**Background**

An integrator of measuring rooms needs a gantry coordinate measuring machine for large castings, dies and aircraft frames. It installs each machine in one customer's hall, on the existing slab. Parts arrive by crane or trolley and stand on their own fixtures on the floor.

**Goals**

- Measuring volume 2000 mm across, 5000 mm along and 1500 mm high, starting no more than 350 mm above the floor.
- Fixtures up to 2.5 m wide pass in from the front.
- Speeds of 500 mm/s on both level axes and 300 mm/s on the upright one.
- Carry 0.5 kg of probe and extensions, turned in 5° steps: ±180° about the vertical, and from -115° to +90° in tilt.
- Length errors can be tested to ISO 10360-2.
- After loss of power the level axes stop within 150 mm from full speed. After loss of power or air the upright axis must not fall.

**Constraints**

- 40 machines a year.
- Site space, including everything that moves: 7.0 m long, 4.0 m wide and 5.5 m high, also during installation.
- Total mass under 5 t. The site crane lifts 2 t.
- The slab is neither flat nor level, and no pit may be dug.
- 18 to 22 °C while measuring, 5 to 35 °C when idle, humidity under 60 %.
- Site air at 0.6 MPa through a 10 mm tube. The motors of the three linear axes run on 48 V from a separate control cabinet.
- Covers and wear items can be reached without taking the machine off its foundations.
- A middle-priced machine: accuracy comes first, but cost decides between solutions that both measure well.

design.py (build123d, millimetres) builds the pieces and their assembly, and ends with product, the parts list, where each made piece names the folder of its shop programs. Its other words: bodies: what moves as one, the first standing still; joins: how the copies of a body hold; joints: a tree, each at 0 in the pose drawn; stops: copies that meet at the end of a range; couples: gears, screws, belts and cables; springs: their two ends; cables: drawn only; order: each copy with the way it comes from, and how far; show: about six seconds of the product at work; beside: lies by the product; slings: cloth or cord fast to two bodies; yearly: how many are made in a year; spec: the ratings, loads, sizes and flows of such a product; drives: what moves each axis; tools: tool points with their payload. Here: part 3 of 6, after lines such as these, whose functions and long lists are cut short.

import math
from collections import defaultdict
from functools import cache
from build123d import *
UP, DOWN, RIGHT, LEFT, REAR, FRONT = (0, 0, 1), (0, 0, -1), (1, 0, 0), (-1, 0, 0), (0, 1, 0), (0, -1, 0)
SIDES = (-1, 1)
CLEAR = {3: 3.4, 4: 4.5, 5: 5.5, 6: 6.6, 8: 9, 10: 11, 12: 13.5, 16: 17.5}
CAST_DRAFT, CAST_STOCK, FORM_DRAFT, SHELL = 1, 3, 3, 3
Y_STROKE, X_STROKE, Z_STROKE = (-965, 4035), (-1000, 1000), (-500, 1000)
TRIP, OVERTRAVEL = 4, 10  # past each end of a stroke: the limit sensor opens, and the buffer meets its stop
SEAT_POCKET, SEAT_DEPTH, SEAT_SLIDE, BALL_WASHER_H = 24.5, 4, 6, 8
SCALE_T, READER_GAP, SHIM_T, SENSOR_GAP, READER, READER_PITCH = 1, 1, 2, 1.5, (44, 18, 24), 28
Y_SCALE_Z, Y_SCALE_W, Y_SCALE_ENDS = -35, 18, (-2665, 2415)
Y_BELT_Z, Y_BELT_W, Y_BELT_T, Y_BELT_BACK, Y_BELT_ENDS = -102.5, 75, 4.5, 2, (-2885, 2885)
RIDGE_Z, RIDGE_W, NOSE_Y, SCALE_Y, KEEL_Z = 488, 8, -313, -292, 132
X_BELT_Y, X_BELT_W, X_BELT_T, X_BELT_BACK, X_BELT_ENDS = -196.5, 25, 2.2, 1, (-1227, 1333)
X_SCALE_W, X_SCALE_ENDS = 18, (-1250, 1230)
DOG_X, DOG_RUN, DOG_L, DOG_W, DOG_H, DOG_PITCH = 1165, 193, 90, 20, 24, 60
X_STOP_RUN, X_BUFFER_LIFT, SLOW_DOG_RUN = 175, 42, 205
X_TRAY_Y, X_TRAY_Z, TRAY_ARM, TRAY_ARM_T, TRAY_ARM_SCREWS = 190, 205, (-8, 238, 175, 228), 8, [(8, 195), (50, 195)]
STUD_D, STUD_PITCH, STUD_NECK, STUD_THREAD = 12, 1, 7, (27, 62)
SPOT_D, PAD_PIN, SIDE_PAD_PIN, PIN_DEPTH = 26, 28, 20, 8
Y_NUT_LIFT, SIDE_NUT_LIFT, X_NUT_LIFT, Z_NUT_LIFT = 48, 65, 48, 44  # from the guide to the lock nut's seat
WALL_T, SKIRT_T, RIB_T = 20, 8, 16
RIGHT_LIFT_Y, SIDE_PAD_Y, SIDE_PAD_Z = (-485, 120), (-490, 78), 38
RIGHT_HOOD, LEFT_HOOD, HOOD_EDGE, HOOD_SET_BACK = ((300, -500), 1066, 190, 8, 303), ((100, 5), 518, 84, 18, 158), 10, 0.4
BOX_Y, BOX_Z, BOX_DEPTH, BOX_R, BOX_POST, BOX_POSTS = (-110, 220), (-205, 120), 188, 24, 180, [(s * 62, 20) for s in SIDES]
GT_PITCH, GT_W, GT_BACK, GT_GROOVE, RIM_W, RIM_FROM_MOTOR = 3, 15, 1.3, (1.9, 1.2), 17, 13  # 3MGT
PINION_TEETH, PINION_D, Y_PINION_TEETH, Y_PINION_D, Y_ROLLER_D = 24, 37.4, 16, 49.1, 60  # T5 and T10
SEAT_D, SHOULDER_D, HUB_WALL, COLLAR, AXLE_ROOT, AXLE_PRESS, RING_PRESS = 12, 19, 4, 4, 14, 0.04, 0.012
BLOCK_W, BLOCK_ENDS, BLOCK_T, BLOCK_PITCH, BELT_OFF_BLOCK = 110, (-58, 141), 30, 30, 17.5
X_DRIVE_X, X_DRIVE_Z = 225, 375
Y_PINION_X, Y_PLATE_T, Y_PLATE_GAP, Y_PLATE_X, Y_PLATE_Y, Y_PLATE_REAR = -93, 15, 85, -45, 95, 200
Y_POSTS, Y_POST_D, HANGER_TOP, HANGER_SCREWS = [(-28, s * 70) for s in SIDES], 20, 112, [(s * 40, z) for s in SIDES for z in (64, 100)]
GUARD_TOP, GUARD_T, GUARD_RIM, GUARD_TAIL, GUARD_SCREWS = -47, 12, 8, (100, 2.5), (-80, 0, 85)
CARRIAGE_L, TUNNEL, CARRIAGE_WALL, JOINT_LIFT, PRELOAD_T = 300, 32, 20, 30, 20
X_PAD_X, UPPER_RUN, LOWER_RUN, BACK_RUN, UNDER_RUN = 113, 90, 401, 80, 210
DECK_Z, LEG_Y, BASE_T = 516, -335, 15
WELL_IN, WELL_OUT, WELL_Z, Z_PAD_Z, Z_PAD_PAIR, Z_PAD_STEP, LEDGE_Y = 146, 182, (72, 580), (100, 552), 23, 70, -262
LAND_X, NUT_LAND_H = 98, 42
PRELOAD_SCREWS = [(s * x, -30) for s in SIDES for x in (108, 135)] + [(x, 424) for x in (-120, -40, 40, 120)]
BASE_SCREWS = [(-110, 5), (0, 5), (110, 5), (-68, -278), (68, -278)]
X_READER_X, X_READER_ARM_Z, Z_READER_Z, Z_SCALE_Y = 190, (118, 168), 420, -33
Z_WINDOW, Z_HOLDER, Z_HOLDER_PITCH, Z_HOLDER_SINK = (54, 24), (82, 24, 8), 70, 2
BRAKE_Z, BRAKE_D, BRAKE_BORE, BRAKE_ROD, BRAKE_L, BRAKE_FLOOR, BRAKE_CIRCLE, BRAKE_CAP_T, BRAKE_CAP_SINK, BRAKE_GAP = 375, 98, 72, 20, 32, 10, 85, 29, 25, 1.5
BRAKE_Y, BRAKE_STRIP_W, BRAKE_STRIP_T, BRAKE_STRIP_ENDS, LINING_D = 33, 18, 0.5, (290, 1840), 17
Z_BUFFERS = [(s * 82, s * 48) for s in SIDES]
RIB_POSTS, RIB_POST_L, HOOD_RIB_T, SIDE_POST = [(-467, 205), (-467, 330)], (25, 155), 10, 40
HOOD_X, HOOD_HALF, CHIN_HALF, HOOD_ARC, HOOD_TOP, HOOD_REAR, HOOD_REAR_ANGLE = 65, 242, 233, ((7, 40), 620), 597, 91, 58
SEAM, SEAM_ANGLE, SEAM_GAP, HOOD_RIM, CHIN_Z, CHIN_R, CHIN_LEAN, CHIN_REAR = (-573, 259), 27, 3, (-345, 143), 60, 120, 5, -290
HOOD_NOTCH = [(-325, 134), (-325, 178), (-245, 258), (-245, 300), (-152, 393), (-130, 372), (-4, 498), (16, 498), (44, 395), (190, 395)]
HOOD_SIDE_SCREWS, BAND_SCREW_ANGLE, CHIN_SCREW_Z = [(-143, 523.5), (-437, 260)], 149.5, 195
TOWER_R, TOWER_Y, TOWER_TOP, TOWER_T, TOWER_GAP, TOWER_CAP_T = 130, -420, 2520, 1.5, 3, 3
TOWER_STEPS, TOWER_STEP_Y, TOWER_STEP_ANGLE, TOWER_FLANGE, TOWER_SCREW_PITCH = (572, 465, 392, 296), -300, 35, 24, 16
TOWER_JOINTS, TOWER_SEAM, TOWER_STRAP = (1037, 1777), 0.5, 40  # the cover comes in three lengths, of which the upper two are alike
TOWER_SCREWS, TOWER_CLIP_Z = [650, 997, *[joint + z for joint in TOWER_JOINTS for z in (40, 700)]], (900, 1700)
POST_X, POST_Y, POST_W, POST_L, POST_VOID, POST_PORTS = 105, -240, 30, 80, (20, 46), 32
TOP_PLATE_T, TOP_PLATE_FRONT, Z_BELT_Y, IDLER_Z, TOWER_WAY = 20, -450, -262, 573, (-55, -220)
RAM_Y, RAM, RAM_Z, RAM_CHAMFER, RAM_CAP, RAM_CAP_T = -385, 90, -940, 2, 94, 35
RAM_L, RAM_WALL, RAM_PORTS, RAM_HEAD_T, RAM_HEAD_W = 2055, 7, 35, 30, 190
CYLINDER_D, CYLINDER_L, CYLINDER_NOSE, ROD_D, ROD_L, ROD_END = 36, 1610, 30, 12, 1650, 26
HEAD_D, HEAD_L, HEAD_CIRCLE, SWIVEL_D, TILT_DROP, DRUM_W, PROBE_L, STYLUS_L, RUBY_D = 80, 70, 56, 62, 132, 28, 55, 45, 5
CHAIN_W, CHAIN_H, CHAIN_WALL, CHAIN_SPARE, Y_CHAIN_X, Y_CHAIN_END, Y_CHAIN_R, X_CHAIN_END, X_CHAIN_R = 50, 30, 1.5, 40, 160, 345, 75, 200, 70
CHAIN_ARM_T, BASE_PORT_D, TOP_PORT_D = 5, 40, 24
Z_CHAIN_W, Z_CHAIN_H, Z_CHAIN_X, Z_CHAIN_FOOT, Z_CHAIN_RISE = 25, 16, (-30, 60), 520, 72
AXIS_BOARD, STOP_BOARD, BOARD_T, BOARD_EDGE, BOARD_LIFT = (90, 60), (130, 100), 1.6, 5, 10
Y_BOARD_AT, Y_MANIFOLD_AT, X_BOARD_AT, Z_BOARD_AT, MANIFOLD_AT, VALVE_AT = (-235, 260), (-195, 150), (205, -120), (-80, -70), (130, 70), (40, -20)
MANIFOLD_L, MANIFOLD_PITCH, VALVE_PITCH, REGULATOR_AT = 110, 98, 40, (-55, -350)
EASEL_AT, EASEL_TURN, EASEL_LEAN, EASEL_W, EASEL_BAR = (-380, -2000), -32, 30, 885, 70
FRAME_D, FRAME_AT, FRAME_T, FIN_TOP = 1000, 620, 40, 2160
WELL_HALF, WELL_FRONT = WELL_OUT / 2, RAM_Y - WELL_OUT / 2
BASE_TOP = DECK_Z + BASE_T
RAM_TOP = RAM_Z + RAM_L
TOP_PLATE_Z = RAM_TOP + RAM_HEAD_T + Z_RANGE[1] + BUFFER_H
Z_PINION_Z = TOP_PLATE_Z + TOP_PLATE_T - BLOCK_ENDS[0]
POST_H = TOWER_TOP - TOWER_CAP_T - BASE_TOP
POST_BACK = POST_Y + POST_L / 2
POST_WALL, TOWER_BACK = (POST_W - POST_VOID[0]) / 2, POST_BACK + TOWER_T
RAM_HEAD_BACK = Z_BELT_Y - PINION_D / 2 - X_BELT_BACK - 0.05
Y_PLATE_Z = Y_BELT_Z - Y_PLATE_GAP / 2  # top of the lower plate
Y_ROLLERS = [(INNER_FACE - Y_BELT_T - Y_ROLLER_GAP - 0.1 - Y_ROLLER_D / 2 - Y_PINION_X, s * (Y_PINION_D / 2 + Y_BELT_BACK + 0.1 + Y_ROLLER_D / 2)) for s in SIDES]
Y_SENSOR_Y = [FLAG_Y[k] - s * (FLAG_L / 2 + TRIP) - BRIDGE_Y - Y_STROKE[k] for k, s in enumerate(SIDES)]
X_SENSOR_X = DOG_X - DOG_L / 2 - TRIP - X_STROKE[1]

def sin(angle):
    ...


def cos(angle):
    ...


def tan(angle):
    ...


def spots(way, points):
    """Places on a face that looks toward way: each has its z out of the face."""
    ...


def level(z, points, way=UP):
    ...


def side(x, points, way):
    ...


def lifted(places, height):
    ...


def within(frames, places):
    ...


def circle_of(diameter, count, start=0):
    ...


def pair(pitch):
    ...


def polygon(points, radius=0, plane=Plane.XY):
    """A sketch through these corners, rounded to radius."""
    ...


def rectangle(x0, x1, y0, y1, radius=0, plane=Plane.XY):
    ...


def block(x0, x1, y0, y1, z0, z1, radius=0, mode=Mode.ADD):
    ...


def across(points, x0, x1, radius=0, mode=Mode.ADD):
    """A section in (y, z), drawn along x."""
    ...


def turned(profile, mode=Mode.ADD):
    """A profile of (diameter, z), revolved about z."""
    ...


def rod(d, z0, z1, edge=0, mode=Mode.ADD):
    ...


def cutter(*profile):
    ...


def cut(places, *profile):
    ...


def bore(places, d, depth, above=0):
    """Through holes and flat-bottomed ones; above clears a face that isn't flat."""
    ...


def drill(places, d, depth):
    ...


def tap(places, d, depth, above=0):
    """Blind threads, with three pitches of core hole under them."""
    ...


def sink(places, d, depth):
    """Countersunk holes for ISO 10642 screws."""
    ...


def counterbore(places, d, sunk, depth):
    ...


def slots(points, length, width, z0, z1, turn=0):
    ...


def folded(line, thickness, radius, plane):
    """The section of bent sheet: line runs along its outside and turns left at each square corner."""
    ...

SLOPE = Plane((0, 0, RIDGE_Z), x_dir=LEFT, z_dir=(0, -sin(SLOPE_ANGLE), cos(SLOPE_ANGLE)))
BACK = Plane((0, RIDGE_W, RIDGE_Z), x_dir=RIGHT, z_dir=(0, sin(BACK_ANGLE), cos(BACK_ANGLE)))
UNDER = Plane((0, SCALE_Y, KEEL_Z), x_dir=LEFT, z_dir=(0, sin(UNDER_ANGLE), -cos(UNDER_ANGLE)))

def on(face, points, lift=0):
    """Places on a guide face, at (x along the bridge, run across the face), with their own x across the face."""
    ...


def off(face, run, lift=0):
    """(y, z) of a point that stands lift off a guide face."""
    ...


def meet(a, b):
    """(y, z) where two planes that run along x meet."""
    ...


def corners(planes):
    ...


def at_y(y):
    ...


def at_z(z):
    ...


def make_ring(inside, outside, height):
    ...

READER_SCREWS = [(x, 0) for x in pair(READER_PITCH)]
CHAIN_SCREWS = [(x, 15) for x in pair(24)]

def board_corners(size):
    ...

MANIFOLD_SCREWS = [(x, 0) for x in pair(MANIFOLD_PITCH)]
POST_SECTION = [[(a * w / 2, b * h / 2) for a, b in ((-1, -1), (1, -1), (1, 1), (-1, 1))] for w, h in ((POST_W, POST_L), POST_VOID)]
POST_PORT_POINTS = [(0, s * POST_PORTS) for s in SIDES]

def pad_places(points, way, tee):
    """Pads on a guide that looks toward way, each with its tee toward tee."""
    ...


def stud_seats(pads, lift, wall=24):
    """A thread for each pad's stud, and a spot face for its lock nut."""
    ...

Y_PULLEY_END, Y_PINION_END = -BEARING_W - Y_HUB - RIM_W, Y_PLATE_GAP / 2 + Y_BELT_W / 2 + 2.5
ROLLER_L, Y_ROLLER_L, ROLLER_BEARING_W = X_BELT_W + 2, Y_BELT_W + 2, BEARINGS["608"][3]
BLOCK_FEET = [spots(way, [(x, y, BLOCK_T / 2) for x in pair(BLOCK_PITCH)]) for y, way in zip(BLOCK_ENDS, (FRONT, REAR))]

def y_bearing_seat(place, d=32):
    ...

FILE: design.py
HANGER_Z = Y_PLATE_Z + Y_PLATE_GAP


@cache
def make_y_drive_hanger():
    """An angle whose upright leg bolts to the right shoulder; z as on the bridge."""
    face = -Y_PINION_X - Y_PLATE_T
    with BuildPart() as hanger:
        block(Y_PLATE_X, -Y_PINION_X, -Y_PLATE_Y, Y_PLATE_Y, HANGER_Z, HANGER_Z + Y_PLATE_T)
        block(face, -Y_PINION_X, -Y_PLATE_Y, Y_PLATE_Y, HANGER_Z, HANGER_TOP)
        y_bearing_seat(level(HANGER_Z, [(0, 0)], DOWN), 32 - RING_PRESS)
        drill(level(HANGER_Z, Y_ROLLERS, DOWN), 8, 11)
        bore(level(HANGER_Z, Y_POSTS, DOWN), CLEAR[6], Y_PLATE_T)
        bore(side(face, HANGER_SCREWS, LEFT), CLEAR[8], Y_PLATE_T)
        bore(side(face, BOX_POSTS, LEFT), 6, Y_PLATE_T)
        bore(side(face, [(Y_SENSOR_Y[1], Y_SCALE_Z)], LEFT), 8, Y_PLATE_T)
        bore(side(face, [(SIDE_PAD_Y[1], SIDE_PAD_Z)], LEFT), 12, Y_PLATE_T)  # for the screwdriver at the rear side pad's stud
    return hanger.part


@cache
def make_nip_guard():
    """Flat, with (y, z) of the bridge as its (x, y). It closes the drive box toward the beam and runs 4 from the belt, which passes its two windows; its tail clears the rear clamp."""
    (y0, y1), z0, pulley = [y - 2 * s for y, s in zip(BOX_Y, SIDES)], BOX_Z[0] + 2, Y_PLATE_Z + Y_PULLEY_END
    with BuildPart() as guard:
        block(y0, y1, z0, GUARD_TOP, -GUARD_RIM, GUARD_T, 20)
        block(y0 + GUARD_RIM, y1 - GUARD_RIM, z0 + GUARD_RIM, 0, -GUARD_RIM, 0, 12, Mode.SUBTRACT)
        block(GUARD_TAIL[0], y1, z0, GUARD_TOP, GUARD_TAIL[1], GUARD_T, mode=Mode.SUBTRACT)
        block(-38, 38, pulley - 3, pulley + RIM_W + 3, 0, 6, 5.5, Mode.SUBTRACT)
        for _, y in Y_ROLLERS:
            block(*[y + dy for dy in pair(Y_ROLLER_D + 4)], *[Y_BELT_Z + z for z in pair(Y_ROLLER_L + 6)], 0, GUARD_T, 5.5, Mode.SUBTRACT)
        sink(level(GUARD_T, [(y, Y_PLATE_Z - Y_PLATE_T / 2) for y in GUARD_SCREWS]), 4, GUARD_T)
    return guard.part


@cache
def make_y_drive_post():
    with BuildPart() as post:
        rod(Y_POST_D, 0, Y_PLATE_GAP, 0.5)
        tap(level(Y_PLATE_GAP, [(0, 0)]) + level(0, [(0, 0)], DOWN), 6, 13)
    return post.part


# ================================================================ carriage
JOINT = UNDER.offset(JOINT_LIFT)
RAM_AXIS = Pos(0, RAM_Y, 0)
LEG_BACK = RAM_Y + WELL_HALF + 8
TUNNEL_SECTION = [UNDER.offset(8), at_y(LEG_Y), SLOPE.offset(TUNNEL), at_z(RIDGE_Z + 10), BACK.offset(TUNNEL)]


@cache
def well_core():
    """The room for the ram and its pads, with a core print at each end."""
    with BuildPart() as core:
        block(-WELL_IN / 2, WELL_IN / 2, RAM_Y - WELL_IN / 2, RAM_Y + WELL_IN / 2, WELL_Z[0] - 60, WELL_Z[1] + 60, 8)
    return core.part


@cache
def carriage_pattern():
    """The carriage as moulded, parted at x = 0: a saddle round the beam, the ram's well in front of it, and a rib between the two."""
    foot, deck, outside = JOINT.offset(CAST_STOCK + 3), at_z(DECK_Z + CAST_STOCK + 3), TUNNEL + CARRIAGE_WALL
    saddle = corners([*TUNNEL_SECTION, foot, BACK.offset(outside + 12), deck, SLOPE.offset(outside), at_y(LEG_Y - CARRIAGE_WALL), foot, at_y(LEG_BACK)])
    low, high, back = WELL_Z[0] - CAST_STOCK - 2, WELL_Z[1] + CAST_STOCK + 2, RAM_Y + WELL_HALF
    inside = [meet(SLOPE.offset(TUNNEL + 4), at_y(back)), meet(SLOPE.offset(TUNNEL + 4), at_y(LEG_Y - 4)), meet(at_y(LEG_Y - 4), UNDER.offset(12)), meet(UNDER.offset(12), at_y(back))]
    well = [(WELL_FRONT, low), (WELL_FRONT, high), (back, high), (back, deck.origin.Z), (LEDGE_Y, deck.origin.Z), (LEDGE_Y, DECK_Z - 20), (back, DECK_Z - 50), *inside, (back, low)]
    rib = [(back - 6, DECK_Z - 6), meet(SLOPE.offset(outside - 8), at_z(DECK_Z - 6)), meet(SLOPE.offset(outside - 8), at_y(back - 6))]
    with BuildPart() as pattern:
        halves = [extrude(polygon(outline, radius, Plane.YZ), half, dir=RIGHT, taper=CAST_DRAFT)
                  for outline, half, radius in ((saddle, CARRIAGE_L / 2 + CAST_STOCK, 4), (well, WELL_HALF, 4), (rib, RIB_T / 2, 0))]
        fillet(new_edges(*halves, combined=pattern.part).filter_by(lambda edge: edge.center().X > 1), 3)
        mirror(about=Plane.YZ)
    return pattern.part


def well_pads(z, inward):
    """One set of eight round the ram: four fixed (back and left) and four sprung (front and right). The first pad of each side stands inward of the second, and goes in before it."""
    heights = (z + inward * Z_PAD_STEP, z)
    fixed = pad_places([(-RAM / 2, RAM_Y, height) for height in heights], LEFT, UP) + pad_places([(x, RAM_Y + RAM / 2, z) for x in pair(2 * Z_PAD_PAIR)], REAR, UP)
    sprung = pad_places([(RAM / 2, RAM_Y, height) for height in heights], RIGHT, UP) + pad_places([(x, RAM_Y - RAM / 2, z) for x in pair(2 * Z_PAD_PAIR)], FRONT, UP)
    return fixed, sprung


def x_pads(face, run, turn=0):
    return [place * Rot(0, 0, turn) for place in on(face, [(s * X_PAD_X, run) for s in SIDES])]


UPPER_PADS, LOWER_PADS, BACK_PADS, UNDER_PADS = x_pads(SLOPE, UPPER_RUN, 180), x_pads(SLOPE, LOWER_RUN), x_pads(BACK, BACK_RUN), x_pads(UNDER, UNDER_RUN)
Z_PADS = [well_pads(z, -s) for z, s in zip(Z_PAD_Z, SIDES)]
WELL_PADS = [pad for sets in Z_PADS for kind in sets for pad in kind]
SLOPE_PINS, BACK_PINS, UNDER_PINS = [within(pads, level(0, [(-PAD_PIN, 0)])) for pads in (UPPER_PADS + LOWER_PADS, BACK_PADS, UNDER_PADS)]
X_SENSORS = on(SLOPE, [(s * X_SENSOR_X, DOG_RUN) for s in SIDES]) + on(BACK, [(X_SENSOR_X, SLOW_DOG_RUN)])
X_BUFFERS = [place for s in SIDES for place in side(s * CARRIAGE_L / 2, [off(BACK, X_STOP_RUN, X_BUFFER_LIFT)], (s, 0, 0))]
BRAKES = [Plane((s * WELL_HALF, RAM_Y + BRAKE_Y, BRAKE_Z), x_dir=REAR, z_dir=(s, 0, 0)).location for s in SIDES]
BRAKE_SCREWS = circle_of(BRAKE_CIRCLE, 4, 45)
Z_READER = Plane((-WELL_IN / 2, RAM_Y + Z_SCALE_Y, Z_READER_Z), x_dir=UP, z_dir=LEFT).location
Z_HOLDER_BOSS, Z_HOLDER_SCREWS = WELL_HALF - Z_HOLDER_SINK - WELL_IN / 2, [(x, 0) for x in pair(Z_HOLDER_PITCH)]
Z_READER_ROOMS = [([(RAM_Y + Z_SCALE_Y + a * width / 2, Z_READER_Z + b * length / 2) for a, b in ((-1, -1), (1, -1), (1, 1), (-1, 1))], floor)
                  for length, width, floor in ((Z_HOLDER[0] + 10, Z_HOLDER[1] + 8, Z_HOLDER_SINK - WELL_HALF), (*Z_WINDOW, 2 - WELL_IN / 2))]  # the holder's land, and the window
Z_BUFFER_PLACES = within(RAM_AXIS, level(WELL_Z[1], Z_BUFFERS))
RIB_POST_PLACES = [side(s * WELL_HALF, RIB_POSTS, (s, 0, 0)) for s in SIDES]
X_READER_ARM_SCREWS = side(CARRIAGE_L / 2, [(LEG_Y - CARRIAGE_WALL / 2, z) for z in (X_READER_ARM_Z[0] + 10, X_READER_ARM_Z[1] - 10)], RIGHT)
SADDLE_LANDS = [[off(face, run + a, X_NUT_LIFT + b) for a, b in ((-22, 0), (22, 0), (22, 30), (-22, 30))] for face, run in ((SLOPE, UPPER_RUN), (SLOPE, DOG_RUN), (SLOPE, LOWER_RUN), (BACK, BACK_RUN), (BACK, SLOW_DOG_RUN))]
NUT_LANDS = [(-50, 50, *sorted(RAM_Y + s * (RAM / 2 + Z_NUT_LIFT + y) for y in (0, 22))) for s in SIDES]

Z_CHAIN_SCREWS = [(x * Z_CHAIN_W / CHAIN_W, y) for x, y in CHAIN_SCREWS]
Z_CHAIN_Y = WELL_FRONT - Z_CHAIN_W / 2 - 2
Z_ANCHOR_SCREWS = side(WELL_HALF, [(WELL_FRONT + 9, Z_CHAIN_FOOT - z) for z in (10, 35)], RIGHT)


@cache
def make_carriage_body():
    half = CARRIAGE_L / 2
    with BuildPart() as body:
        add(carriage_pattern())
        add(well_core(), mode=Mode.SUBTRACT)
        block(-half, half, -600, 300, *WELL_Z, mode=Mode.INTERSECT)
        block(-half, half, RAM_Y + WELL_HALF + 2, 200, DECK_Z, WELL_Z[1], mode=Mode.SUBTRACT)
        across([off(JOINT, 300), off(JOINT, 500), off(JOINT, 500, 20), off(JOINT, 300, 20)], -half, half, mode=Mode.SUBTRACT)
        for s in SIDES:
            across([off(JOINT, -90), off(JOINT, 20), off(JOINT, 20, 20), off(JOINT, -90, 20)], *sorted((s * (WELL_HALF + 3), s * half)), mode=Mode.SUBTRACT)
            for land in SADDLE_LANDS:
                across(land, *sorted((s * LAND_X, s * half)), 10.5, Mode.SUBTRACT)
        bore(lifted(UPPER_PADS + LOWER_PADS + BACK_PADS, X_NUT_LIFT), STUD_D, 17)
        for pins, wall in ((SLOPE_PINS, CARRIAGE_WALL), (BACK_PINS, CARRIAGE_WALL + 12)):
            bore(lifted(pins, TUNNEL + wall), 4, wall + 1, 1)
        stud_seats([pad for pad in WELL_PADS if abs(pad.z_axis.direction.X) > 0.5], Z_NUT_LIFT, 17)
        bore(lifted([pad for pad in WELL_PADS if abs(pad.z_axis.direction.Y) > 0.5], Z_NUT_LIFT), STUD_D, 17)
        for end, inward in zip(WELL_Z, (1, -1)):
            for land in NUT_LANDS:
                block(*land, *sorted((end, end + inward * NUT_LAND_H)), 10.5, Mode.SUBTRACT)
        bore(lifted(X_SENSORS, X_NUT_LIFT), 8, 17)
        tap(on(JOINT, PRELOAD_SCREWS), 8, 13.5)
        tap(level(DECK_Z, BASE_SCREWS), 8, 12.5)
        tap(X_BUFFERS + Z_BUFFER_PLACES, 6, 12)
        bore(BRAKES, BRAKE_ROD + 2, WELL_HALF - WELL_IN / 2)
        bore(within(BRAKES, level(0, BRAKE_SCREWS)), 5, WELL_HALF - WELL_IN / 2)
        for outline, floor in Z_READER_ROOMS:
            across(outline, -WELL_HALF, floor, 10.5, Mode.SUBTRACT)
        tap(within(Z_READER, level(Z_HOLDER_BOSS, Z_HOLDER_SCREWS)), 4, 10)
        tap(RIB_POST_PLACES[0] + RIB_POST_PLACES[1] + X_READER_ARM_SCREWS + Z_ANCHOR_SCREWS, 5, 12)
    return body.part


PRELOAD = on(JOINT, [(0, 0)])[0] * Rot(0, 0, -90)  # the plate's own x runs against the bridge's, its y along the beam's underside


@cache
def make_preload_plate():
    """Closes the carriage under the beam; its two arms pass the ram's well."""
    half, gap = CARRIAGE_L / 2, WELL_HALF + 5
    with BuildPart() as plate:
        extrude(polygon([(-half, -44), (-gap, -44), (-gap, 30), (gap, 30), (gap, -44), (half, -44), (half, 438), (-half, 438)], 11), PRELOAD_T)
        block(-62, 62, 90, 380, 0, PRELOAD_T, 30, Mode.SUBTRACT)
        counterbore(level(PRELOAD_T, PRELOAD_SCREWS), 8, 10, PRELOAD_T)
        bore(level(PRELOAD_T, [(s * X_PAD_X, UNDER_RUN) for s in SIDES]), STUD_D, PRELOAD_T)
        bore(level(PRELOAD_T, [(s * X_PAD_X, UNDER_RUN - PAD_PIN) for s in SIDES]), 4, PRELOAD_T)
    return plate.part


@cache
def make_z_reader_holder():
    """It bears on a milled land outside the well, and comes out with its read head and shim."""
    length, width, thickness = Z_HOLDER
    top = Z_HOLDER_BOSS + thickness
    with BuildPart() as holder:
        block(*pair(READER[0]), *pair(READER[1]), 0, Z_HOLDER_BOSS, 2)
        block(*pair(length), *pair(width), Z_HOLDER_BOSS, top, 6)
        counterbore(level(top, READER_SCREWS), 3, 3, top)
        bore(level(top, Z_HOLDER_SCREWS), CLEAR[4], thickness)
    return holder.part


X_READER_BACK = SCALE_Y - SCALE_T - READER_GAP - READER[2] - SHIM_T
X_SCALE_Z = KEEL_Z + X_SCALE_W / 2 + 1


@cache
def make_x_reader_arm():
    x, y = CARRIAGE_L / 2, X_READER_BACK
    with BuildPart() as arm:
        extrude(folded([(X_READER_X + 25, y), (x, y), (x, LEG_Y - CARRIAGE_WALL)], 2, 2, at_z(X_READER_ARM_Z[0])), X_READER_ARM_Z[1] - X_READER_ARM_Z[0], dir=UP)
        bore(lifted(X_READER_ARM_SCREWS, 2), CLEAR[5], 2)
        bore(spots(REAR, [(X_READER_X + dx, y, X_SCALE_Z) for dx in pair(READER_PITCH)]), CLEAR[3], 2)
    return arm.part


# ================================================================ ram brake; z from the well's side
# The linings grip two steel strips that lie beside the pads' tracks. Each spring gives 1240 N with the brake off and 1080 N on its strip:
# at a friction of 0.35 both hold 720 N, and the ram weighs 225 N. On the piston's 3760 mm2 the air gives 2070 N, and 1950 N where the pressure switch opens.
PISTON_T = 12
PISTON_FACE = BRAKE_L - PISTON_T
LINING_T, LINING_Z = 3, RAM / 2 + BRAKE_STRIP_T + BRAKE_GAP - WELL_HALF
SPRING_SEAT, BRAKE_SPRING, SPRING_POCKET = PISTON_FACE + 5, (46, 6, 32, 44), 47  # outside, wire, fitted and free length
STEM_RING, PISTON_RING = 5.8, PISTON_FACE + PISTON_T / 2  # O-rings of 2 and 3 cord, both squeezed 17 %


@cache
def make_brake_cylinder():
    with BuildPart() as cylinder:
        turned([(BRAKE_ROD + 1, 0), (BRAKE_D - 1, 0), (BRAKE_D, 0.5), (BRAKE_D, BRAKE_L - 0.5), (BRAKE_D - 1, BRAKE_L), (BRAKE_BORE + 1.2, BRAKE_L), (BRAKE_BORE, BRAKE_L - 1.5),
                (BRAKE_BORE, BRAKE_FLOOR), (BRAKE_ROD + 1.2, BRAKE_FLOOR), (BRAKE_ROD, BRAKE_FLOOR - 1.5), (BRAKE_ROD, 0.5)])
        bore(level(BRAKE_L, BRAKE_SCREWS), CLEAR[5], BRAKE_L)
        bore(side(BRAKE_D / 2, [(0, BRAKE_FLOOR + 5)], RIGHT), 5, (BRAKE_D - BRAKE_BORE) / 2 + 1)
    return cylinder.part


@cache
def make_brake_piston():
    head, stem, z0, z1 = BRAKE_BORE - 0.1, BRAKE_ROD - 0.06, LINING_Z + LINING_T, PISTON_FACE
    with BuildPart() as piston:
        turned([(0, z0), (stem - 1, z0), (stem, z0 + 0.5), (stem, z1), (head - 1, z1), (head, z1 + 0.5), (head, BRAKE_L - 0.5), (head - 1, BRAKE_L),
                (SPRING_POCKET, BRAKE_L), (SPRING_POCKET, SPRING_SEAT), (0, SPRING_SEAT)])
        for d, root, z, width in ((BRAKE_ROD, BRAKE_ROD - 3.3, STEM_RING, 2.65), (BRAKE_BORE, BRAKE_BORE - 5, PISTON_RING, 3.6)):
            turned([(root, z - width / 2), (d, z - width / 2), (d, z + width / 2), (root, z + width / 2)], Mode.SUBTRACT)
    return piston.part


@cache
def make_brake_cap():
    floor = SPRING_SEAT + BRAKE_SPRING[2] - BRAKE_L
    with BuildPart() as cap:
        turned([(SPRING_POCKET, 0), (BRAKE_D - 1, 0), (BRAKE_D, 0.5), (BRAKE_D, BRAKE_CAP_T - 1), (BRAKE_D - 2, BRAKE_CAP_T), (5, BRAKE_CAP_T), (5, floor), (SPRING_POCKET, floor)])
        counterbore(level(BRAKE_CAP_T, BRAKE_SCREWS), 5, BRAKE_CAP_SINK, BRAKE_CAP_T)
    return cap.part


def make_brake_spring():
    outside, wire, length, _ = BRAKE_SPRING
    return make_ring(outside - 2 * wire, outside, length)


@cache
def make_lining():
    with BuildPart() as lining:
        rod(LINING_D, 0, LINING_T)
    return lining.part


# ================================================================ carriage hood and chin
HOOD_PLANE = Plane((HOOD_X, *HOOD_RIM), x_dir=RIGHT, z_dir=(0, -sin(SEAM_ANGLE), cos(SEAM_ANGLE)))  # the rim's plane, looking along the draw
CHIN_PLANE = Plane((HOOD_X, SEAM[0], SEAM[1] - SEAM_GAP), x_dir=RIGHT, z_dir=(0, -sin(SEAM_ANGLE), -cos(SEAM_ANGLE)))


def drafted_sides(plane, half, inset):
    """Trims what stands to two side walls that lean in along the draw, and to 6 past the rim."""
    split(bisect_by=plane.offset(-6))
    for s in SIDES:
        wall = Plane(plane.origin + (s * half, 0, 0), z_dir=plane.z_dir * tan(FORM_DRAFT) + (s, 0, 0))
        split(bisect_by=wall.offset(-inset), keep=Keep.BOTTOM)


def round_sides(form, plane, inset):
    above = [edge for edge in form.edges() if abs(edge.center().X - HOOD_X) > 100 and plane.to_local_coords(edge.center()).Z > -5]
    fillet(above, HOOD_EDGE - inset)


@cache
def hood_profile(inset):
    (y, z), radius = HOOD_ARC
    rear = Plane((0, HOOD_REAR, HOOD_TOP), z_dir=(0, sin(HOOD_REAR_ANGLE), cos(HOOD_REAR_ANGLE))).offset(-inset)
    with BuildSketch(Plane.YZ) as profile:
        with Locations((y, z)):
            Circle(radius - inset)
        add(polygon(corners([at_y(-700), at_z(HOOD_TOP - inset), rear, at_z(-60)])), mode=Mode.INTERSECT)
        fillet(profile.vertices().group_by(Axis.Y)[-1], 2 * HOOD_EDGE - inset)
    return profile.sketch


@cache
def chin_profile(inset):
    front = Plane((0, *SEAM), z_dir=(0, -cos(CHIN_LEAN), sin(CHIN_LEAN))).offset(-inset)
    rear = Plane((0, CHIN_REAR, CHIN_Z), z_dir=(0, sin(30), -cos(30))).offset(-inset)
    with BuildSketch(Plane.YZ) as profile:
        add(polygon(corners([at_z(SEAM[1] + 60), front, at_z(CHIN_Z + inset), rear])))
        front_corner, rear_corner = profile.vertices().group_by(Axis.Y)[0].sort_by(Axis.X)
        fillet(front_corner, CHIN_R - inset)
        fillet(profile.vertices().sort_by_distance(rear_corner)[0], 2 * HOOD_EDGE - inset)
    return profile.sketch


@cache
def carriage_hood_form(inset):
    with BuildPart() as form:
        extrude(hood_profile(inset), 400, both=True)
        drafted_sides(HOOD_PLANE, HOOD_HALF, inset)
        round_sides(form, HOOD_PLANE, inset)
    return form.part


@cache
def chin_form(inset):
    with BuildPart() as form:
        extrude(chin_profile(inset), 400, both=True)
        drafted_sides(CHIN_PLANE, CHIN_HALF, inset)
        round_sides(form, CHIN_PLANE, inset)
    return form.part


def hood_half(y, z):
    """Half the hood's outside width at this place."""
    return HOOD_HALF - HOOD_PLANE.to_local_coords(Vector(0, y, z)).Z * tan(FORM_DRAFT)


def tower_section(grow=0, corner=TOWER_T + 2):
    with BuildSketch() as section:
        with Locations((0, TOWER_Y)):
            Circle(TOWER_R + grow)
        add(rectangle(-TOWER_R - grow, TOWER_R + grow, TOWER_Y, TOWER_BACK + grow))
        fillet(section.vertices().group_by(Axis.Y)[-1], corner)
    return section.sketch


RIB_X = (-WELL_HALF - RIB_POST_L[0] - HOOD_RIB_T / 2, WELL_HALF + RIB_POST_L[1] + HOOD_RIB_T / 2)
BAND_WAY, CHIN_WAY = Vector(0, cos(BAND_SCREW_ANGLE), sin(BAND_SCREW_ANGLE)), Vector(0, -cos(CHIN_LEAN), sin(CHIN_LEAN))
BAND_SCREW = spots(BAND_WAY, [Vector(0, *HOOD_ARC[0]) + BAND_WAY * HOOD_ARC[1]])
CHIN_SCREW = spots(CHIN_WAY, [(0, SEAM[0] - (SEAM[1] - CHIN_SCREW_Z) * tan(CHIN_LEAN), CHIN_SCREW_Z)])
AT_RIBS = [Pos(x, 0, 0) for x in RIB_X]
HOOD_SIDE_FIXINGS = [place for s in SIDES for y, z in HOOD_SIDE_SCREWS for place in spots((s, 0, 0), [(HOOD_X + s * (hood_half(y, z) - 0.4), y, z)])]
HOOD_CUTOUT = [(SEAM[0] - 30 * cos(SEAM_ANGLE), SEAM[1] + 30 * sin(SEAM_ANGLE)), meet(CHIN_PLANE.offset(-SEAM_GAP * cos(SEAM_ANGLE)), at_y(HOOD_NOTCH[0][0])), *HOOD_NOTCH[1:], (HOOD_NOTCH[-1][0], 40), (-620, 40)]


@cache
def make_carriage_hood():
    """For work on the carriage it slides up the tower."""
    with BuildPart() as hood:
        add(carriage_hood_form(0))
        add(carriage_hood_form(SHELL), mode=Mode.SUBTRACT)
        split(bisect_by=HOOD_PLANE)
        split(bisect_by=Plane((0, *SEAM), z_dir=HOOD_PLANE.y_dir))
        for s in SIDES:
            across(HOOD_CUTOUT, *sorted((HOOD_X + s * (HOOD_HALF - 32), HOOD_X + s * (HOOD_HALF + 5))), 5.5, Mode.SUBTRACT)
        extrude(Pos(0, 0, SEAM[1]) * tower_section(TOWER_GAP, 8.5), HOOD_TOP, mode=Mode.SUBTRACT)
        bore(within(AT_RIBS, BAND_SCREW), CLEAR[4], SHELL + 1, 1)
        cut(HOOD_SIDE_FIXINGS, (9, 1), (9, 0), (CLEAR[4], 0), (CLEAR[4], -SHELL - 1), (0, -SHELL - 1))
    return hood.part


RAM_OPENING = 108


@cache
def make_chin():
    with BuildPart() as chin:
        add(chin_form(0))
        add(chin_form(SHELL), mode=Mode.SUBTRACT)
        split(bisect_by=CHIN_PLANE)
        block(-RAM_OPENING / 2, RAM_OPENING / 2, RAM_Y - RAM_OPENING / 2, RAM_Y + RAM_OPENING / 2, 0, CHIN_Z + 10, 6, Mode.SUBTRACT)
        bore(within(AT_RIBS, CHIN_SCREW), CLEAR[4], SHELL + 1, 1)
    return chin.part


@cache
def make_hood_rib():
    """Flat, with (y, z) of the carriage as its (x, y); its two lands carry the hood and the chin."""
    lands = [place * Pos(0, 0, -SHELL - 0.1) for place in BAND_SCREW + CHIN_SCREW]
    edges = [(land.position.Y + k * land.z_axis.direction.Z, land.position.Z - k * land.z_axis.direction.Y) for land in lands for k in (9, -9)]
    with BuildPart() as rib:
        extrude(polygon([*edges, (-500, 175), (-425, 190), (-425, 280), (-452, 345)]), HOOD_RIB_T)
        bore(level(HOOD_RIB_T, RIB_POSTS), CLEAR[5], HOOD_RIB_T)
        bore(level(HOOD_RIB_T, HOOD_SIDE_SCREWS[1:]), 4, HOOD_RIB_T)
        tap(within(Plane.YZ.offset(-HOOD_RIB_T / 2).location.inverse(), lands), 4, 11)
    return rib.part


# ================================================================ tower
POSTS = [Pos(s * POST_X, POST_Y, BASE_TOP) for s in SIDES]
X_DRIVE = Plane((X_DRIVE_X, X_BELT_Y - BELT_OFF_BLOCK, X_DRIVE_Z), x_dir=RIGHT, z_dir=FRONT).location
Z_DRIVE = Plane((BELT_OFF_BLOCK, Z_BELT_Y, Z_PINION_Z), x_dir=REAR, z_dir=RIGHT).location
IDLER_BLOCK_Z, IDLER_LOCK_Z, IDLER_PULL, IDLER_PULL_Z, IDLER_PLAY = (557, 590), 566, [(48, -250)], 571, 11
X_BOARD, Z_BOARD, MANIFOLD, VALVE = [Pos(*at, BASE_TOP) for at in (X_BOARD_AT, Z_BOARD_AT, MANIFOLD_AT, VALVE_AT)]
UNIT_SCREWS = [(x, 0) for x in pair(VALVE_PITCH)]
BASE_BACK, BASE_PORTS = 105, [(245, 70), (175, -44), (-110, -150)]
X_CHAIN_ARM_SCREWS = spots(REAR, [(X_CHAIN_END - 5 + x, BASE_BACK, DECK_Z + BASE_T / 2) for x in pair(30)])


@cache
def make_tower_base():
    """Ties the saddle's top to the well, and carries the tower, the X drive, the boards and the air valves."""
    y, z = HOOD_SIDE_SCREWS[0]
    ear, half, front = hood_half(y - 10, BASE_TOP) - SHELL - 0.1, 212, RAM_Y + WELL_HALF + 3
    left = [(HOOD_X - half, front), (HOOD_X - half, y - 26), (HOOD_X - ear, y - 10), (HOOD_X - ear, y + 10), (HOOD_X - half, y + 26), (HOOD_X - half, BASE_BACK)]
    with BuildPart() as base:
        extrude(polygon(left + [(2 * HOOD_X - x, y) for x, y in left[::-1]], 4, at_z(DECK_Z)), BASE_T)
        block(-38, 38, front - 20, -276, DECK_Z, BASE_TOP, 6, Mode.SUBTRACT)  # passes the studs of the ram's pads
        bore(level(BASE_TOP, BASE_SCREWS), CLEAR[8], BASE_T)
        bore(within(POSTS, level(0, POST_PORT_POINTS)), CLEAR[8], BASE_T)
        counterbore(lifted(within(X_DRIVE, BLOCK_FEET[1]), BASE_T), 6, 6, BASE_T)
        bore(level(BASE_TOP, IDLER_PULL), 5, BASE_T)
        bore(level(BASE_TOP, BASE_PORTS), BASE_PORT_D, BASE_T)
        tap(within([X_BOARD, Z_BOARD], level(0, board_corners(AXIS_BOARD))), 3, 8)
        tap(within(MANIFOLD, level(0, MANIFOLD_SCREWS)) + within(VALVE, level(0, UNIT_SCREWS)), 4, 9)
        tap([place for s in SIDES for place in side(HOOD_X + s * ear, HOOD_SIDE_SCREWS[:1], (s, 0, 0))], 4, 11)
        tap(X_CHAIN_ARM_SCREWS, 5, 9)
    return base.part


X_CHAIN_TOP = X_TRAY_Z + POST_W / 2 + CHAIN_H + 2 * X_CHAIN_R


@cache
def make_x_chain_arm():
    with BuildPart() as arm:
        extrude(folded([(BASE_BACK, BASE_TOP), (BASE_BACK, X_CHAIN_TOP), (X_TRAY_Y + CHAIN_W / 2, X_CHAIN_TOP)], CHAIN_ARM_T, CHAIN_ARM_T, Plane.YZ.offset(X_CHAIN_END - 30)), 58, dir=RIGHT)
        bore(lifted(X_CHAIN_ARM_SCREWS, CHAIN_ARM_T), CLEAR[5], CHAIN_ARM_T)
        bore(level(X_CHAIN_TOP + CHAIN_ARM_T, [(X_CHAIN_END + y, X_TRAY_Y + x) for x, y in CHAIN_SCREWS]), 5, CHAIN_ARM_T)
    return arm.part


@cache
def make_z_chain_arm():
    """A spacer from the well's side to the Z chain's fixed end."""
    x, y = Z_CHAIN_X[1] + Z_CHAIN_H / 2, WELL_FRONT - 2
    with BuildPart() as arm:
        block(WELL_HALF, WELL_HALF + 6, y - Z_CHAIN_W, WELL_FRONT + 18, Z_CHAIN_FOOT - 45, Z_CHAIN_FOOT)
        block(x, WELL_HALF, y - Z_CHAIN_W, y, Z_CHAIN_FOOT - 45, Z_CHAIN_FOOT)
        bore(lifted(Z_ANCHOR_SCREWS, 6), CLEAR[5], 6)
        tap(side(x, [(Z_CHAIN_Y + dx, Z_CHAIN_FOOT - dy) for dx, dy in Z_CHAIN_SCREWS], LEFT), 3, 8)
    return arm.part


@cache
def make_idler_block():
    """One screw draws it down the right post until the Z belt is tight; two more, through wide holes in the post, lock it."""
    (z0, z1), x, front, rear = IDLER_BLOCK_Z, POST_X - POST_W / 2, POST_Y - POST_L / 2 + 1, POST_BACK - 1
    with BuildPart() as holder:
        outline = [(BELT_OFF_BLOCK, Z_BELT_Y - 13), (x - 20, front), (x, front), (x, rear), (x - 20, rear), (BELT_OFF_BLOCK, Z_BELT_Y + 13)]
        extrude(polygon(outline, 2, at_z(z0)), z1 - z0, dir=UP)
        counterbore(level(z1, IDLER_PULL), 5, z1 - IDLER_PULL_Z, z1 - z0)
        drill(side(BELT_OFF_BLOCK, [(Z_BELT_Y, IDLER_Z)], LEFT), 8, AXLE_ROOT + 2)
        tap(side(x, [(POST_Y + y, IDLER_LOCK_Z) for _, y in POST_PORT_POINTS], RIGHT), 6, 15.5)
    return holder.part


TOP_PLATE_SCREWS = [(y, TOP_PLATE_Z + TOP_PLATE_T / 2 - BASE_TOP) for _, y in POST_PORT_POINTS]
Z_SENSOR_Z = [RAM_TOP + k * RAM_HEAD_T + Z_STROKE[k] + s * TRIP - BASE_TOP for k, s in enumerate(SIDES)]
Z_SENSORS = [Plane((POST_W / 2, 6.5 - POST_L / 2, z), x_dir=UP, z_dir=RIGHT).location for z in Z_SENSOR_Z]
COVER_FIXINGS = spots(REAR, [(x, POST_L / 2, z - BASE_TOP) for x in pair(TOWER_SCREW_PITCH) for z in TOWER_SCREWS])
IDLER_LOCKS = side(POST_W / 2, [(y, IDLER_LOCK_Z - BASE_TOP) for _, y in POST_PORT_POINTS], RIGHT)
TOWER_CLIPS = [Plane((POST_W / 2, TOWER_WAY[1] - POST_Y, z - BASE_TOP), x_dir=REAR, z_dir=RIGHT).location for z in TOWER_CLIP_Z]


@cache
def tower_post():
    with BuildPart() as post:
        extrude(polygon(POST_SECTION[0]) - polygon(POST_SECTION[1]), POST_H)
        tap(level(0, POST_PORT_POINTS, DOWN), 8, 18)
        tap(level(POST_H, POST_PORT_POINTS), 4, 10)
        bore(side(POST_W / 2, TOP_PLATE_SCREWS, RIGHT), CLEAR[8], POST_W)
        tap(COVER_FIXINGS, 4, 10.5)
    return post.part


@cache
def make_right_post():
    with BuildPart() as post:
        add(tower_post())
        bore(IDLER_LOCKS, IDLER_PLAY, POST_W)
    return post.part


@cache
def make_left_post():
    with BuildPart() as post:
        add(tower_post())
        tap(within(Z_SENSORS, level(0, [(x, 0) for x in pair(20)])), 3, 8)
        bore(TOWER_CLIPS, 5, POST_WALL)
    return post.part


TOP_BUFFERS = [(s * 60, RAM_Y + s * 40) for s in SIDES]


@cache
def make_top_plate():
    half, top = POST_X - POST_W / 2, TOP_PLATE_Z + TOP_PLATE_T
    with BuildPart() as plate:
        block(-half, half, TOP_PLATE_FRONT, POST_BACK, TOP_PLATE_Z, top, 4)
        block(-X_BELT_W / 2 - 4, X_BELT_W / 2 + 4, Z_BELT_Y - 26, Z_BELT_Y + 26, TOP_PLATE_Z, top, 6, Mode.SUBTRACT)
        block(52, 70, Z_BELT_Y - 22, Z_BELT_Y + 22, top - 4, top, 6, Mode.SUBTRACT)  # clears the reduction's belt
        bore(level(top, [(0, RAM_Y)]), 16, TOP_PLATE_T)
        bore(level(top, [TOWER_WAY]), TOP_PORT_D, TOP_PLATE_T)
        bore(lifted(within(Z_DRIVE, BLOCK_FEET[0]), TOP_PLATE_T), CLEAR[8], TOP_PLATE_T)
        bore(level(top, TOP_BUFFERS), 6, TOP_PLATE_T)
        tap(within(Pos(*REGULATOR_AT, top), level(0, UNIT_SCREWS)), 4, 9)
        for s in SIDES:
            tap(side(s * half, [(POST_Y + y, z + BASE_TOP) for y, z in TOP_PLATE_SCREWS], (s, 0, 0)), 8, 18)
    return plate.part


DOOR_FIXINGS, TOWER_FIXINGS = [spots(REAR, [(s * (POST_X + x), TOWER_BACK, z) for s in SIDES for z in TOWER_SCREWS]) for x in pair(TOWER_SCREW_PITCH)]
TOWER_CAP_SCREWS = [(s * POST_X, POST_Y + y) for s in SIDES for _, y in POST_PORT_POINTS]


@cache
def tower_shell(z0, z1):
    """Rolled round in front, with a flange on each side behind."""
    with BuildPart() as shell:
        extrude(Pos(0, 0, z0) * (tower_section() - tower_section(-TOWER_T, 2)), z1 - z0, dir=UP)
        block(TOWER_FLANGE - TOWER_R, TOWER_R - TOWER_FLANGE, POST_Y, 0, 0, TOWER_TOP, mode=Mode.SUBTRACT)
        bore([place for place in TOWER_FIXINGS if z0 < place.position.Z < z1], CLEAR[5], TOWER_T)
    return shell.part


def make_tower_sleeve():
    """The middle length of the cover, and the top one; drawn where the middle one stands."""
    return tower_shell(TOWER_JOINTS[0], TOWER_JOINTS[1] - TOWER_SEAM)


@cache
def make_tower_strap():
    """Glued inside a sleeve's lower edge, it reaches into the length below and keeps the joint flush."""
    with BuildPart() as strap:
        extrude(Pos(0, 0, TOWER_JOINTS[0] - TOWER_STRAP / 2) * (tower_section(-TOWER_T, 2) - tower_section(-2 * TOWER_T, 2)), TOWER_STRAP, dir=UP)
        block(-200, 200, TOWER_STEP_Y, 0, 0, TOWER_TOP, mode=Mode.SUBTRACT)
    return strap.part


@cache
def make_tower_cover():
    """The lowest length; its lower edge steps down inside the hood."""
    rear, middle, shoulder, nose = TOWER_STEPS
    with BuildPart() as cover:
        add(tower_shell(nose, TOWER_JOINTS[0] - TOWER_SEAM))
        block(-200, 200, TOWER_STEP_Y, 0, 0, rear, mode=Mode.SUBTRACT)
        block(-200, 200, TOWER_Y, 0, 0, middle, mode=Mode.SUBTRACT)
        reach = (200, TOWER_Y - 200 * tan(TOWER_STEP_ANGLE))
        extrude(polygon([(0, TOWER_Y), reach, (200, 0), (-200, 0), (-reach[0], reach[1])]), shoulder, dir=UP, mode=Mode.SUBTRACT)
    return cover.part


@cache
def make_tower_back():
    """Comes off by itself, for the Z drive, its belt and the regulator."""
    with BuildPart() as back:
        block(*pair(2 * (TOWER_R - TOWER_FLANGE - 1)), POST_BACK, TOWER_BACK, HOOD_TOP + 1, TOWER_TOP - TOWER_CAP_T - 1)
        bore(DOOR_FIXINGS, CLEAR[5], TOWER_T)
    return back.part


@cache
def make_tower_cap():
    with BuildPart() as cap:
        extrude(tower_section(), TOWER_CAP_T)
        bore(level(TOWER_CAP_T, TOWER_CAP_SCREWS), CLEAR[4], TOWER_CAP_T)
    return cap.part


@cache
def make_air_valve(height):
    """A small valve or regulator on a foot."""
    with BuildPart() as valve:
        block(-25, 25, -9, 9, 0, 3, 2)
        block(-14, 14, -14, 14, 0, 26, 2)
        rod(22, 26, height, 2)
        bore(level(3, UNIT_SCREWS), CLEAR[4], 3)
        for s in SIDES:
            bore(spots((0, s, 0), [(0, s * 14, 12)]), 4.2, 12)
    return valve.part


# ================================================================ ram and head; z from the ram's lower end
RAM_PORT_POINTS = [(a * RAM_PORTS, b * RAM_PORTS) for a in SIDES for b in SIDES]
HEAD_SCREWS = circle_of(HEAD_CIRCLE, 4)
RAM_HEAD_Y = (WELL_FRONT - RAM_Y - 2, RAM_HEAD_BACK - RAM_Y)
Z_CLAMP_SCREWS = spots(REAR, [(x, RAM_HEAD_Y[1], RAM_HEAD_T / 2) for x in pair(X_BELT_W + 14)])
RAM_WAY, RAM_THERMOMETER = (-28, 0), (60, 0)


def ram_outline(width, corner):
    half = width / 2
    return [(a * p, b * q) for a, b, order in ((1, 1, 1), (-1, 1, -1), (-1, -1, 1), (1, -1, -1)) for p, q in [(half, half - corner), (half - corner, half)][::order]]


RAM_VOID = ram_outline(RAM - 2 * RAM_WALL, 18)


@cache
def make_ram():
    with BuildPart() as ram:
        extrude(polygon(ram_outline(RAM, RAM_CHAMFER)), RAM_L)
        extrude(polygon(RAM_VOID), RAM_L, mode=Mode.SUBTRACT)
        tap(level(0, RAM_PORT_POINTS, DOWN) + level(RAM_L, RAM_PORT_POINTS), 6, 18)
    return ram.part


@cache
def make_ram_cap():
    with BuildPart() as cap:
        block(-RAM_CAP / 2, RAM_CAP / 2, -RAM_CAP / 2, RAM_CAP / 2, -RAM_CAP_T, 0, 8)
        chamfer(cap.edges().group_by(Axis.Z)[0], 3)
        bore(level(0, [(0, 0)]), 24, RAM_CAP_T)
        counterbore(level(-RAM_CAP_T, RAM_PORT_POINTS, DOWN), 6, 20, RAM_CAP_T)
        counterbore(level(0, HEAD_SCREWS), 5, 23, RAM_CAP_T)
    return cap.part


Z_CHAIN_LUG = Z_CHAIN_X[0] - Z_CHAIN_H / 2 - 3
LUG_SCREWS = side(Z_CHAIN_LUG, [(Z_CHAIN_Y - RAM_Y + dx, RAM_HEAD_T / 2) for dx, _ in Z_CHAIN_SCREWS], RIGHT)


@cache
def make_z_chain_tab():
    """Stands on the ram's head, and holds the chain's moving end above it."""
    top = RAM_HEAD_T + Z_CHAIN_RISE
    with BuildPart() as tab:
        block(-Z_CHAIN_W / 2, Z_CHAIN_W / 2, 0, top, 0, 3, 2)
        bore(level(3, [(dx, RAM_HEAD_T / 2) for dx, _ in Z_CHAIN_SCREWS]), CLEAR[3], 3)
        bore(level(3, [(dx, top - dy) for dx, dy in Z_CHAIN_SCREWS]), 3, 3)
    return tab.part


@cache
def make_ram_head():
    """Hangs the ram on the balance cylinder, and takes the belt, the chain and both pairs of buffers."""
    half, (y0, y1) = RAM_HEAD_W / 2, RAM_HEAD_Y
    with BuildPart() as head:
        lug = y0 - Z_CHAIN_W - 8
        extrude(polygon([(-half, y1 - 3), (-half, y0 + 30), (Z_CHAIN_LUG - 22, lug), (Z_CHAIN_LUG, lug), (Z_CHAIN_LUG, y0 + 16), (half, y0 + 16), (half, y1 - 3), (32, y1), (-32, y1)], 8.5), RAM_HEAD_T)
        counterbore(level(RAM_HEAD_T, RAM_PORT_POINTS), 6, 10, RAM_HEAD_T)
        bore(level(RAM_HEAD_T, [(0, 0)]), CYLINDER_NOSE, RAM_HEAD_T)
        bore(level(RAM_HEAD_T, [RAM_WAY]), 12, RAM_HEAD_T)
        tap(level(RAM_HEAD_T, [RAM_THERMOMETER]), 6, 10)
        tap(Z_CLAMP_SCREWS, 5, 13)
        tap(LUG_SCREWS, 3, 8)
    return head.part


@cache
def make_z_belt_clamp():
    """Six of the belt's teeth lie in its grooves."""
    floor = X_BELT_BACK + 0.05
    with BuildPart() as clamp:
        block(-26, 26, -RAM_HEAD_T / 2, RAM_HEAD_T / 2, 0, 8, 2)
        block(-X_BELT_W / 2 - 0.5, X_BELT_W / 2 + 0.5, -RAM_HEAD_T, RAM_HEAD_T, 0, floor, mode=Mode.SUBTRACT)
        slots([(0, 5 * (k - 2.5)) for k in range(6)], X_BELT_W + 4, 3.1, 0, floor + 1.3)
        bore(level(8, [(x, 0) for x in pair(X_BELT_W + 14)]), CLEAR[5], 8)
    return clamp.part


@cache
def make_cylinder_barrel():
    """Its M30 x 1.5 nose, from z = 0 up, screws into the ram's head. 0.32 MPa on its 691 mm2 lift the ram's 22.5 kg."""
    with BuildPart() as barrel:
        turned([(0, -CYLINDER_L), (CYLINDER_D, -CYLINDER_L), (CYLINDER_D, 0), (CYLINDER_NOSE, 0), (CYLINDER_NOSE, 26), (ROD_D + 0.1, 26), (ROD_D + 0.1, -10), (32, -10), (32, 10 - CYLINDER_L), (0, 10 - CYLINDER_L)])
        bore(level(-CYLINDER_L, [(0, 0)], DOWN), 8, 10)  # the room under the piston breathes here
    return barrel.part


@cache
def make_cylinder_rod():
    """Hollow: the air enters at its top and leaves above the piston. z from the tower's top plate."""
    with BuildPart() as piston_rod:
        turned([(0, -ROD_L), (31.9, -ROD_L), (31.9, 24 - ROD_L), (ROD_D, 24 - ROD_L), (ROD_D, ROD_END), (5, ROD_END), (5, 30 - ROD_L), (0, 30 - ROD_L)])
        bore(side(ROD_D / 2, [(0, 34 - ROD_L)], RIGHT), 3, ROD_D)
    return piston_rod.part


@cache
def make_ball_washer():
    """A DIN 6319 pair, its cone seat below and its ball washer on top."""
    with BuildPart() as washer:
        turned([(14.2, 0), (24, 0), (24, 5), (21, 5), (24, 6), (24, BALL_WASHER_H), (13, BALL_WASHER_H), (13, 4), (14.2, 3)])
    return washer.part


@cache
def make_head_base():
    """z from the face that meets the ram's cap."""
    with BuildPart() as base:
        turned([(0, 0), (HEAD_D, 0), (HEAD_D, 14 - HEAD_L), (SWIVEL_D + 4, -HEAD_L), (30.1, -HEAD_L), (30.1, 10 - HEAD_L), (40.2, 10 - HEAD_L), (40.2, 20.2 - HEAD_L), (0, 20.2 - HEAD_L)])
        bore(level(0, HEAD_SCREWS), 5, 11)
        bore(level(0, [(0, 0)]), 12, 14)
    return base.part

@cache
def make_head_swivel():
    top, half = -HEAD_L - 0.1, DRUM_W / 2 + 0.1
    with BuildPart() as swivel:
        turned([(0, top + 20.2), (40, top + 20.2), (40, top + 10.2), (30, top + 10.2), (30, top), (SWIVEL_D, top), (SWIVEL_D, -TILT_DROP), (0, -TILT_DROP)])
        with Locations((0, 0, -TILT_DROP)):
            Sphere(SWIVEL_D / 2, rotation=(0, 0, 90))
        block(-half, half, -SWIVEL_D, SWIVEL_D, -TILT_DROP - SWIVEL_D, -TILT_DROP + 34, mode=Mode.SUBTRACT)
        bore(side(22, [(0, -TILT_DROP)], RIGHT), 12.1, 44)
    return swivel.part


PROBE_MOUNT = 40


@cache
def make_head_drum():
    """About the tilt axis; the probe screws into the M8 socket of its nose."""
    with BuildPart() as drum:
        Cylinder(SWIVEL_D / 2 - 4, DRUM_W, rotation=(0, 90, 0))
        Cylinder(6, 43.8, rotation=(0, 90, 0))
        rod(25, -PROBE_MOUNT, 0)
        bore(level(-PROBE_MOUNT, [(0, 0)], DOWN), 8, 9)
    return drum.part


@cache
def make_probe():
    with BuildPart() as probe:
        turned([(0, 6), (8, 6), (8, 0), (13.2, 0), (13.2, -34), (12, -35), (13.2, -36), (13.2, 5 - PROBE_L), (7, -PROBE_L), (0, -PROBE_L)])
        bore(level(-PROBE_L, [(0, 0)], DOWN), 3, 6)
    return probe.part


@cache
def make_stylus():
    with BuildPart() as stylus:
        turned([(0, 4), (3, 4), (3, 0), (4.5, 0), (4.5, -6), (2, -9), (2, -STYLUS_L), (0, -STYLUS_L)])
        with Locations((0, 0, -STYLUS_L)):
            Sphere(RUBY_D / 2)
    return stylus.part


# ================================================================ the customer's workpiece; y up its face, z toward the probe
@cache
def make_workpiece():
    """An aircraft's fuselage frame with its fin spar: a web, with ribs on its face."""
    with BuildSketch() as web:
        with Locations((0, FRAME_AT)):
            Circle(FRAME_D / 2)
        add(polygon([(-80, FRAME_AT + 400), (80, FRAME_AT + 400), (48, FIN_TOP), (-48, FIN_TOP)]))
        with BuildSketch(mode=Mode.SUBTRACT):
            with Locations((0, 480)):
                Ellipse(340, 260)
            add(rectangle(-400, 400, 263, 682), mode=Mode.INTERSECT)
        with Locations(*[(s * 250, 866) for s in SIDES]):
            SlotOverall(240, 115, mode=Mode.SUBTRACT)
    with BuildSketch() as ribs:
        add(web.sketch)
        offset(amount=-9, mode=Mode.SUBTRACT)
        with Locations(*[(0, y) for y in (700, 780, 950, 1030, 1120, 1230, 1350, 1490, 1630, 1760, 1880, 1990, 2060, 2120)]):
            Rectangle(FRAME_D, 9)
        with Locations(*[Pos(0, 560) * Rot(0, 0, turn) for turn in (0, 27, 63, 90, 117, 153)]):
            Rectangle(FRAME_D + 200, 9)
        with Locations(*[(s * 82, 1000) for s in SIDES]):
            Rectangle(9, 260)
        add(web.sketch, mode=Mode.INTERSECT)
    with BuildPart() as frame:
        extrude(web.sketch, 8)
        extrude(ribs.sketch, FRAME_T)
    return frame.part


LEAN = Pos(0, 140, 0) * Rot(90 - EASEL_LEAN, 0, 0) * Pos(0, 0, -FRAME_T)


@cache
def make_easel():
    """Aluminium profiles: a sill, two horns that cradle the frame, and a strut behind it."""
    half = EASEL_W / 2
    with BuildPart() as easel:
        block(-half, half, -EASEL_BAR, 0, 0, EASEL_BAR, 4)
        block(-EASEL_BAR / 2, EASEL_BAR / 2, 0, 620, 0, EASEL_BAR / 2)
        for s in SIDES:
            block(*sorted((s * half, s * (half - 60))), 0, 450, 0, EASEL_BAR / 2)
            block(*sorted((s * half, s * (half - 60))), -60, 0, 0, 390)
            block(*sorted((s * half, s * (half - 60))), 0, 370, 340, 390)
        with Locations(LEAN * Pos(0, 470, -30)):
            Box(60, 860, 60)
        block(-30, 30, 560, 620, 0, 680)
        block(-half, half, -200, 700, -100, 0, mode=Mode.SUBTRACT)
        with Locations(LEAN * Pos(0, FRAME_AT, 0)):
            add(cutter((FRAME_D, 100), (FRAME_D, 0), (0, 0)), mode=Mode.SUBTRACT)
    return easel.part


# ================================================================ putting it together
PLACES, BODIES, JOINS = defaultdict(list), defaultdict(list), []
JOINTS, COUPLES, SPRINGS = [], [], []
HERE = [Location()]


def plain(vector):
    return [round(value, 4) + 0.0 for value in vector]
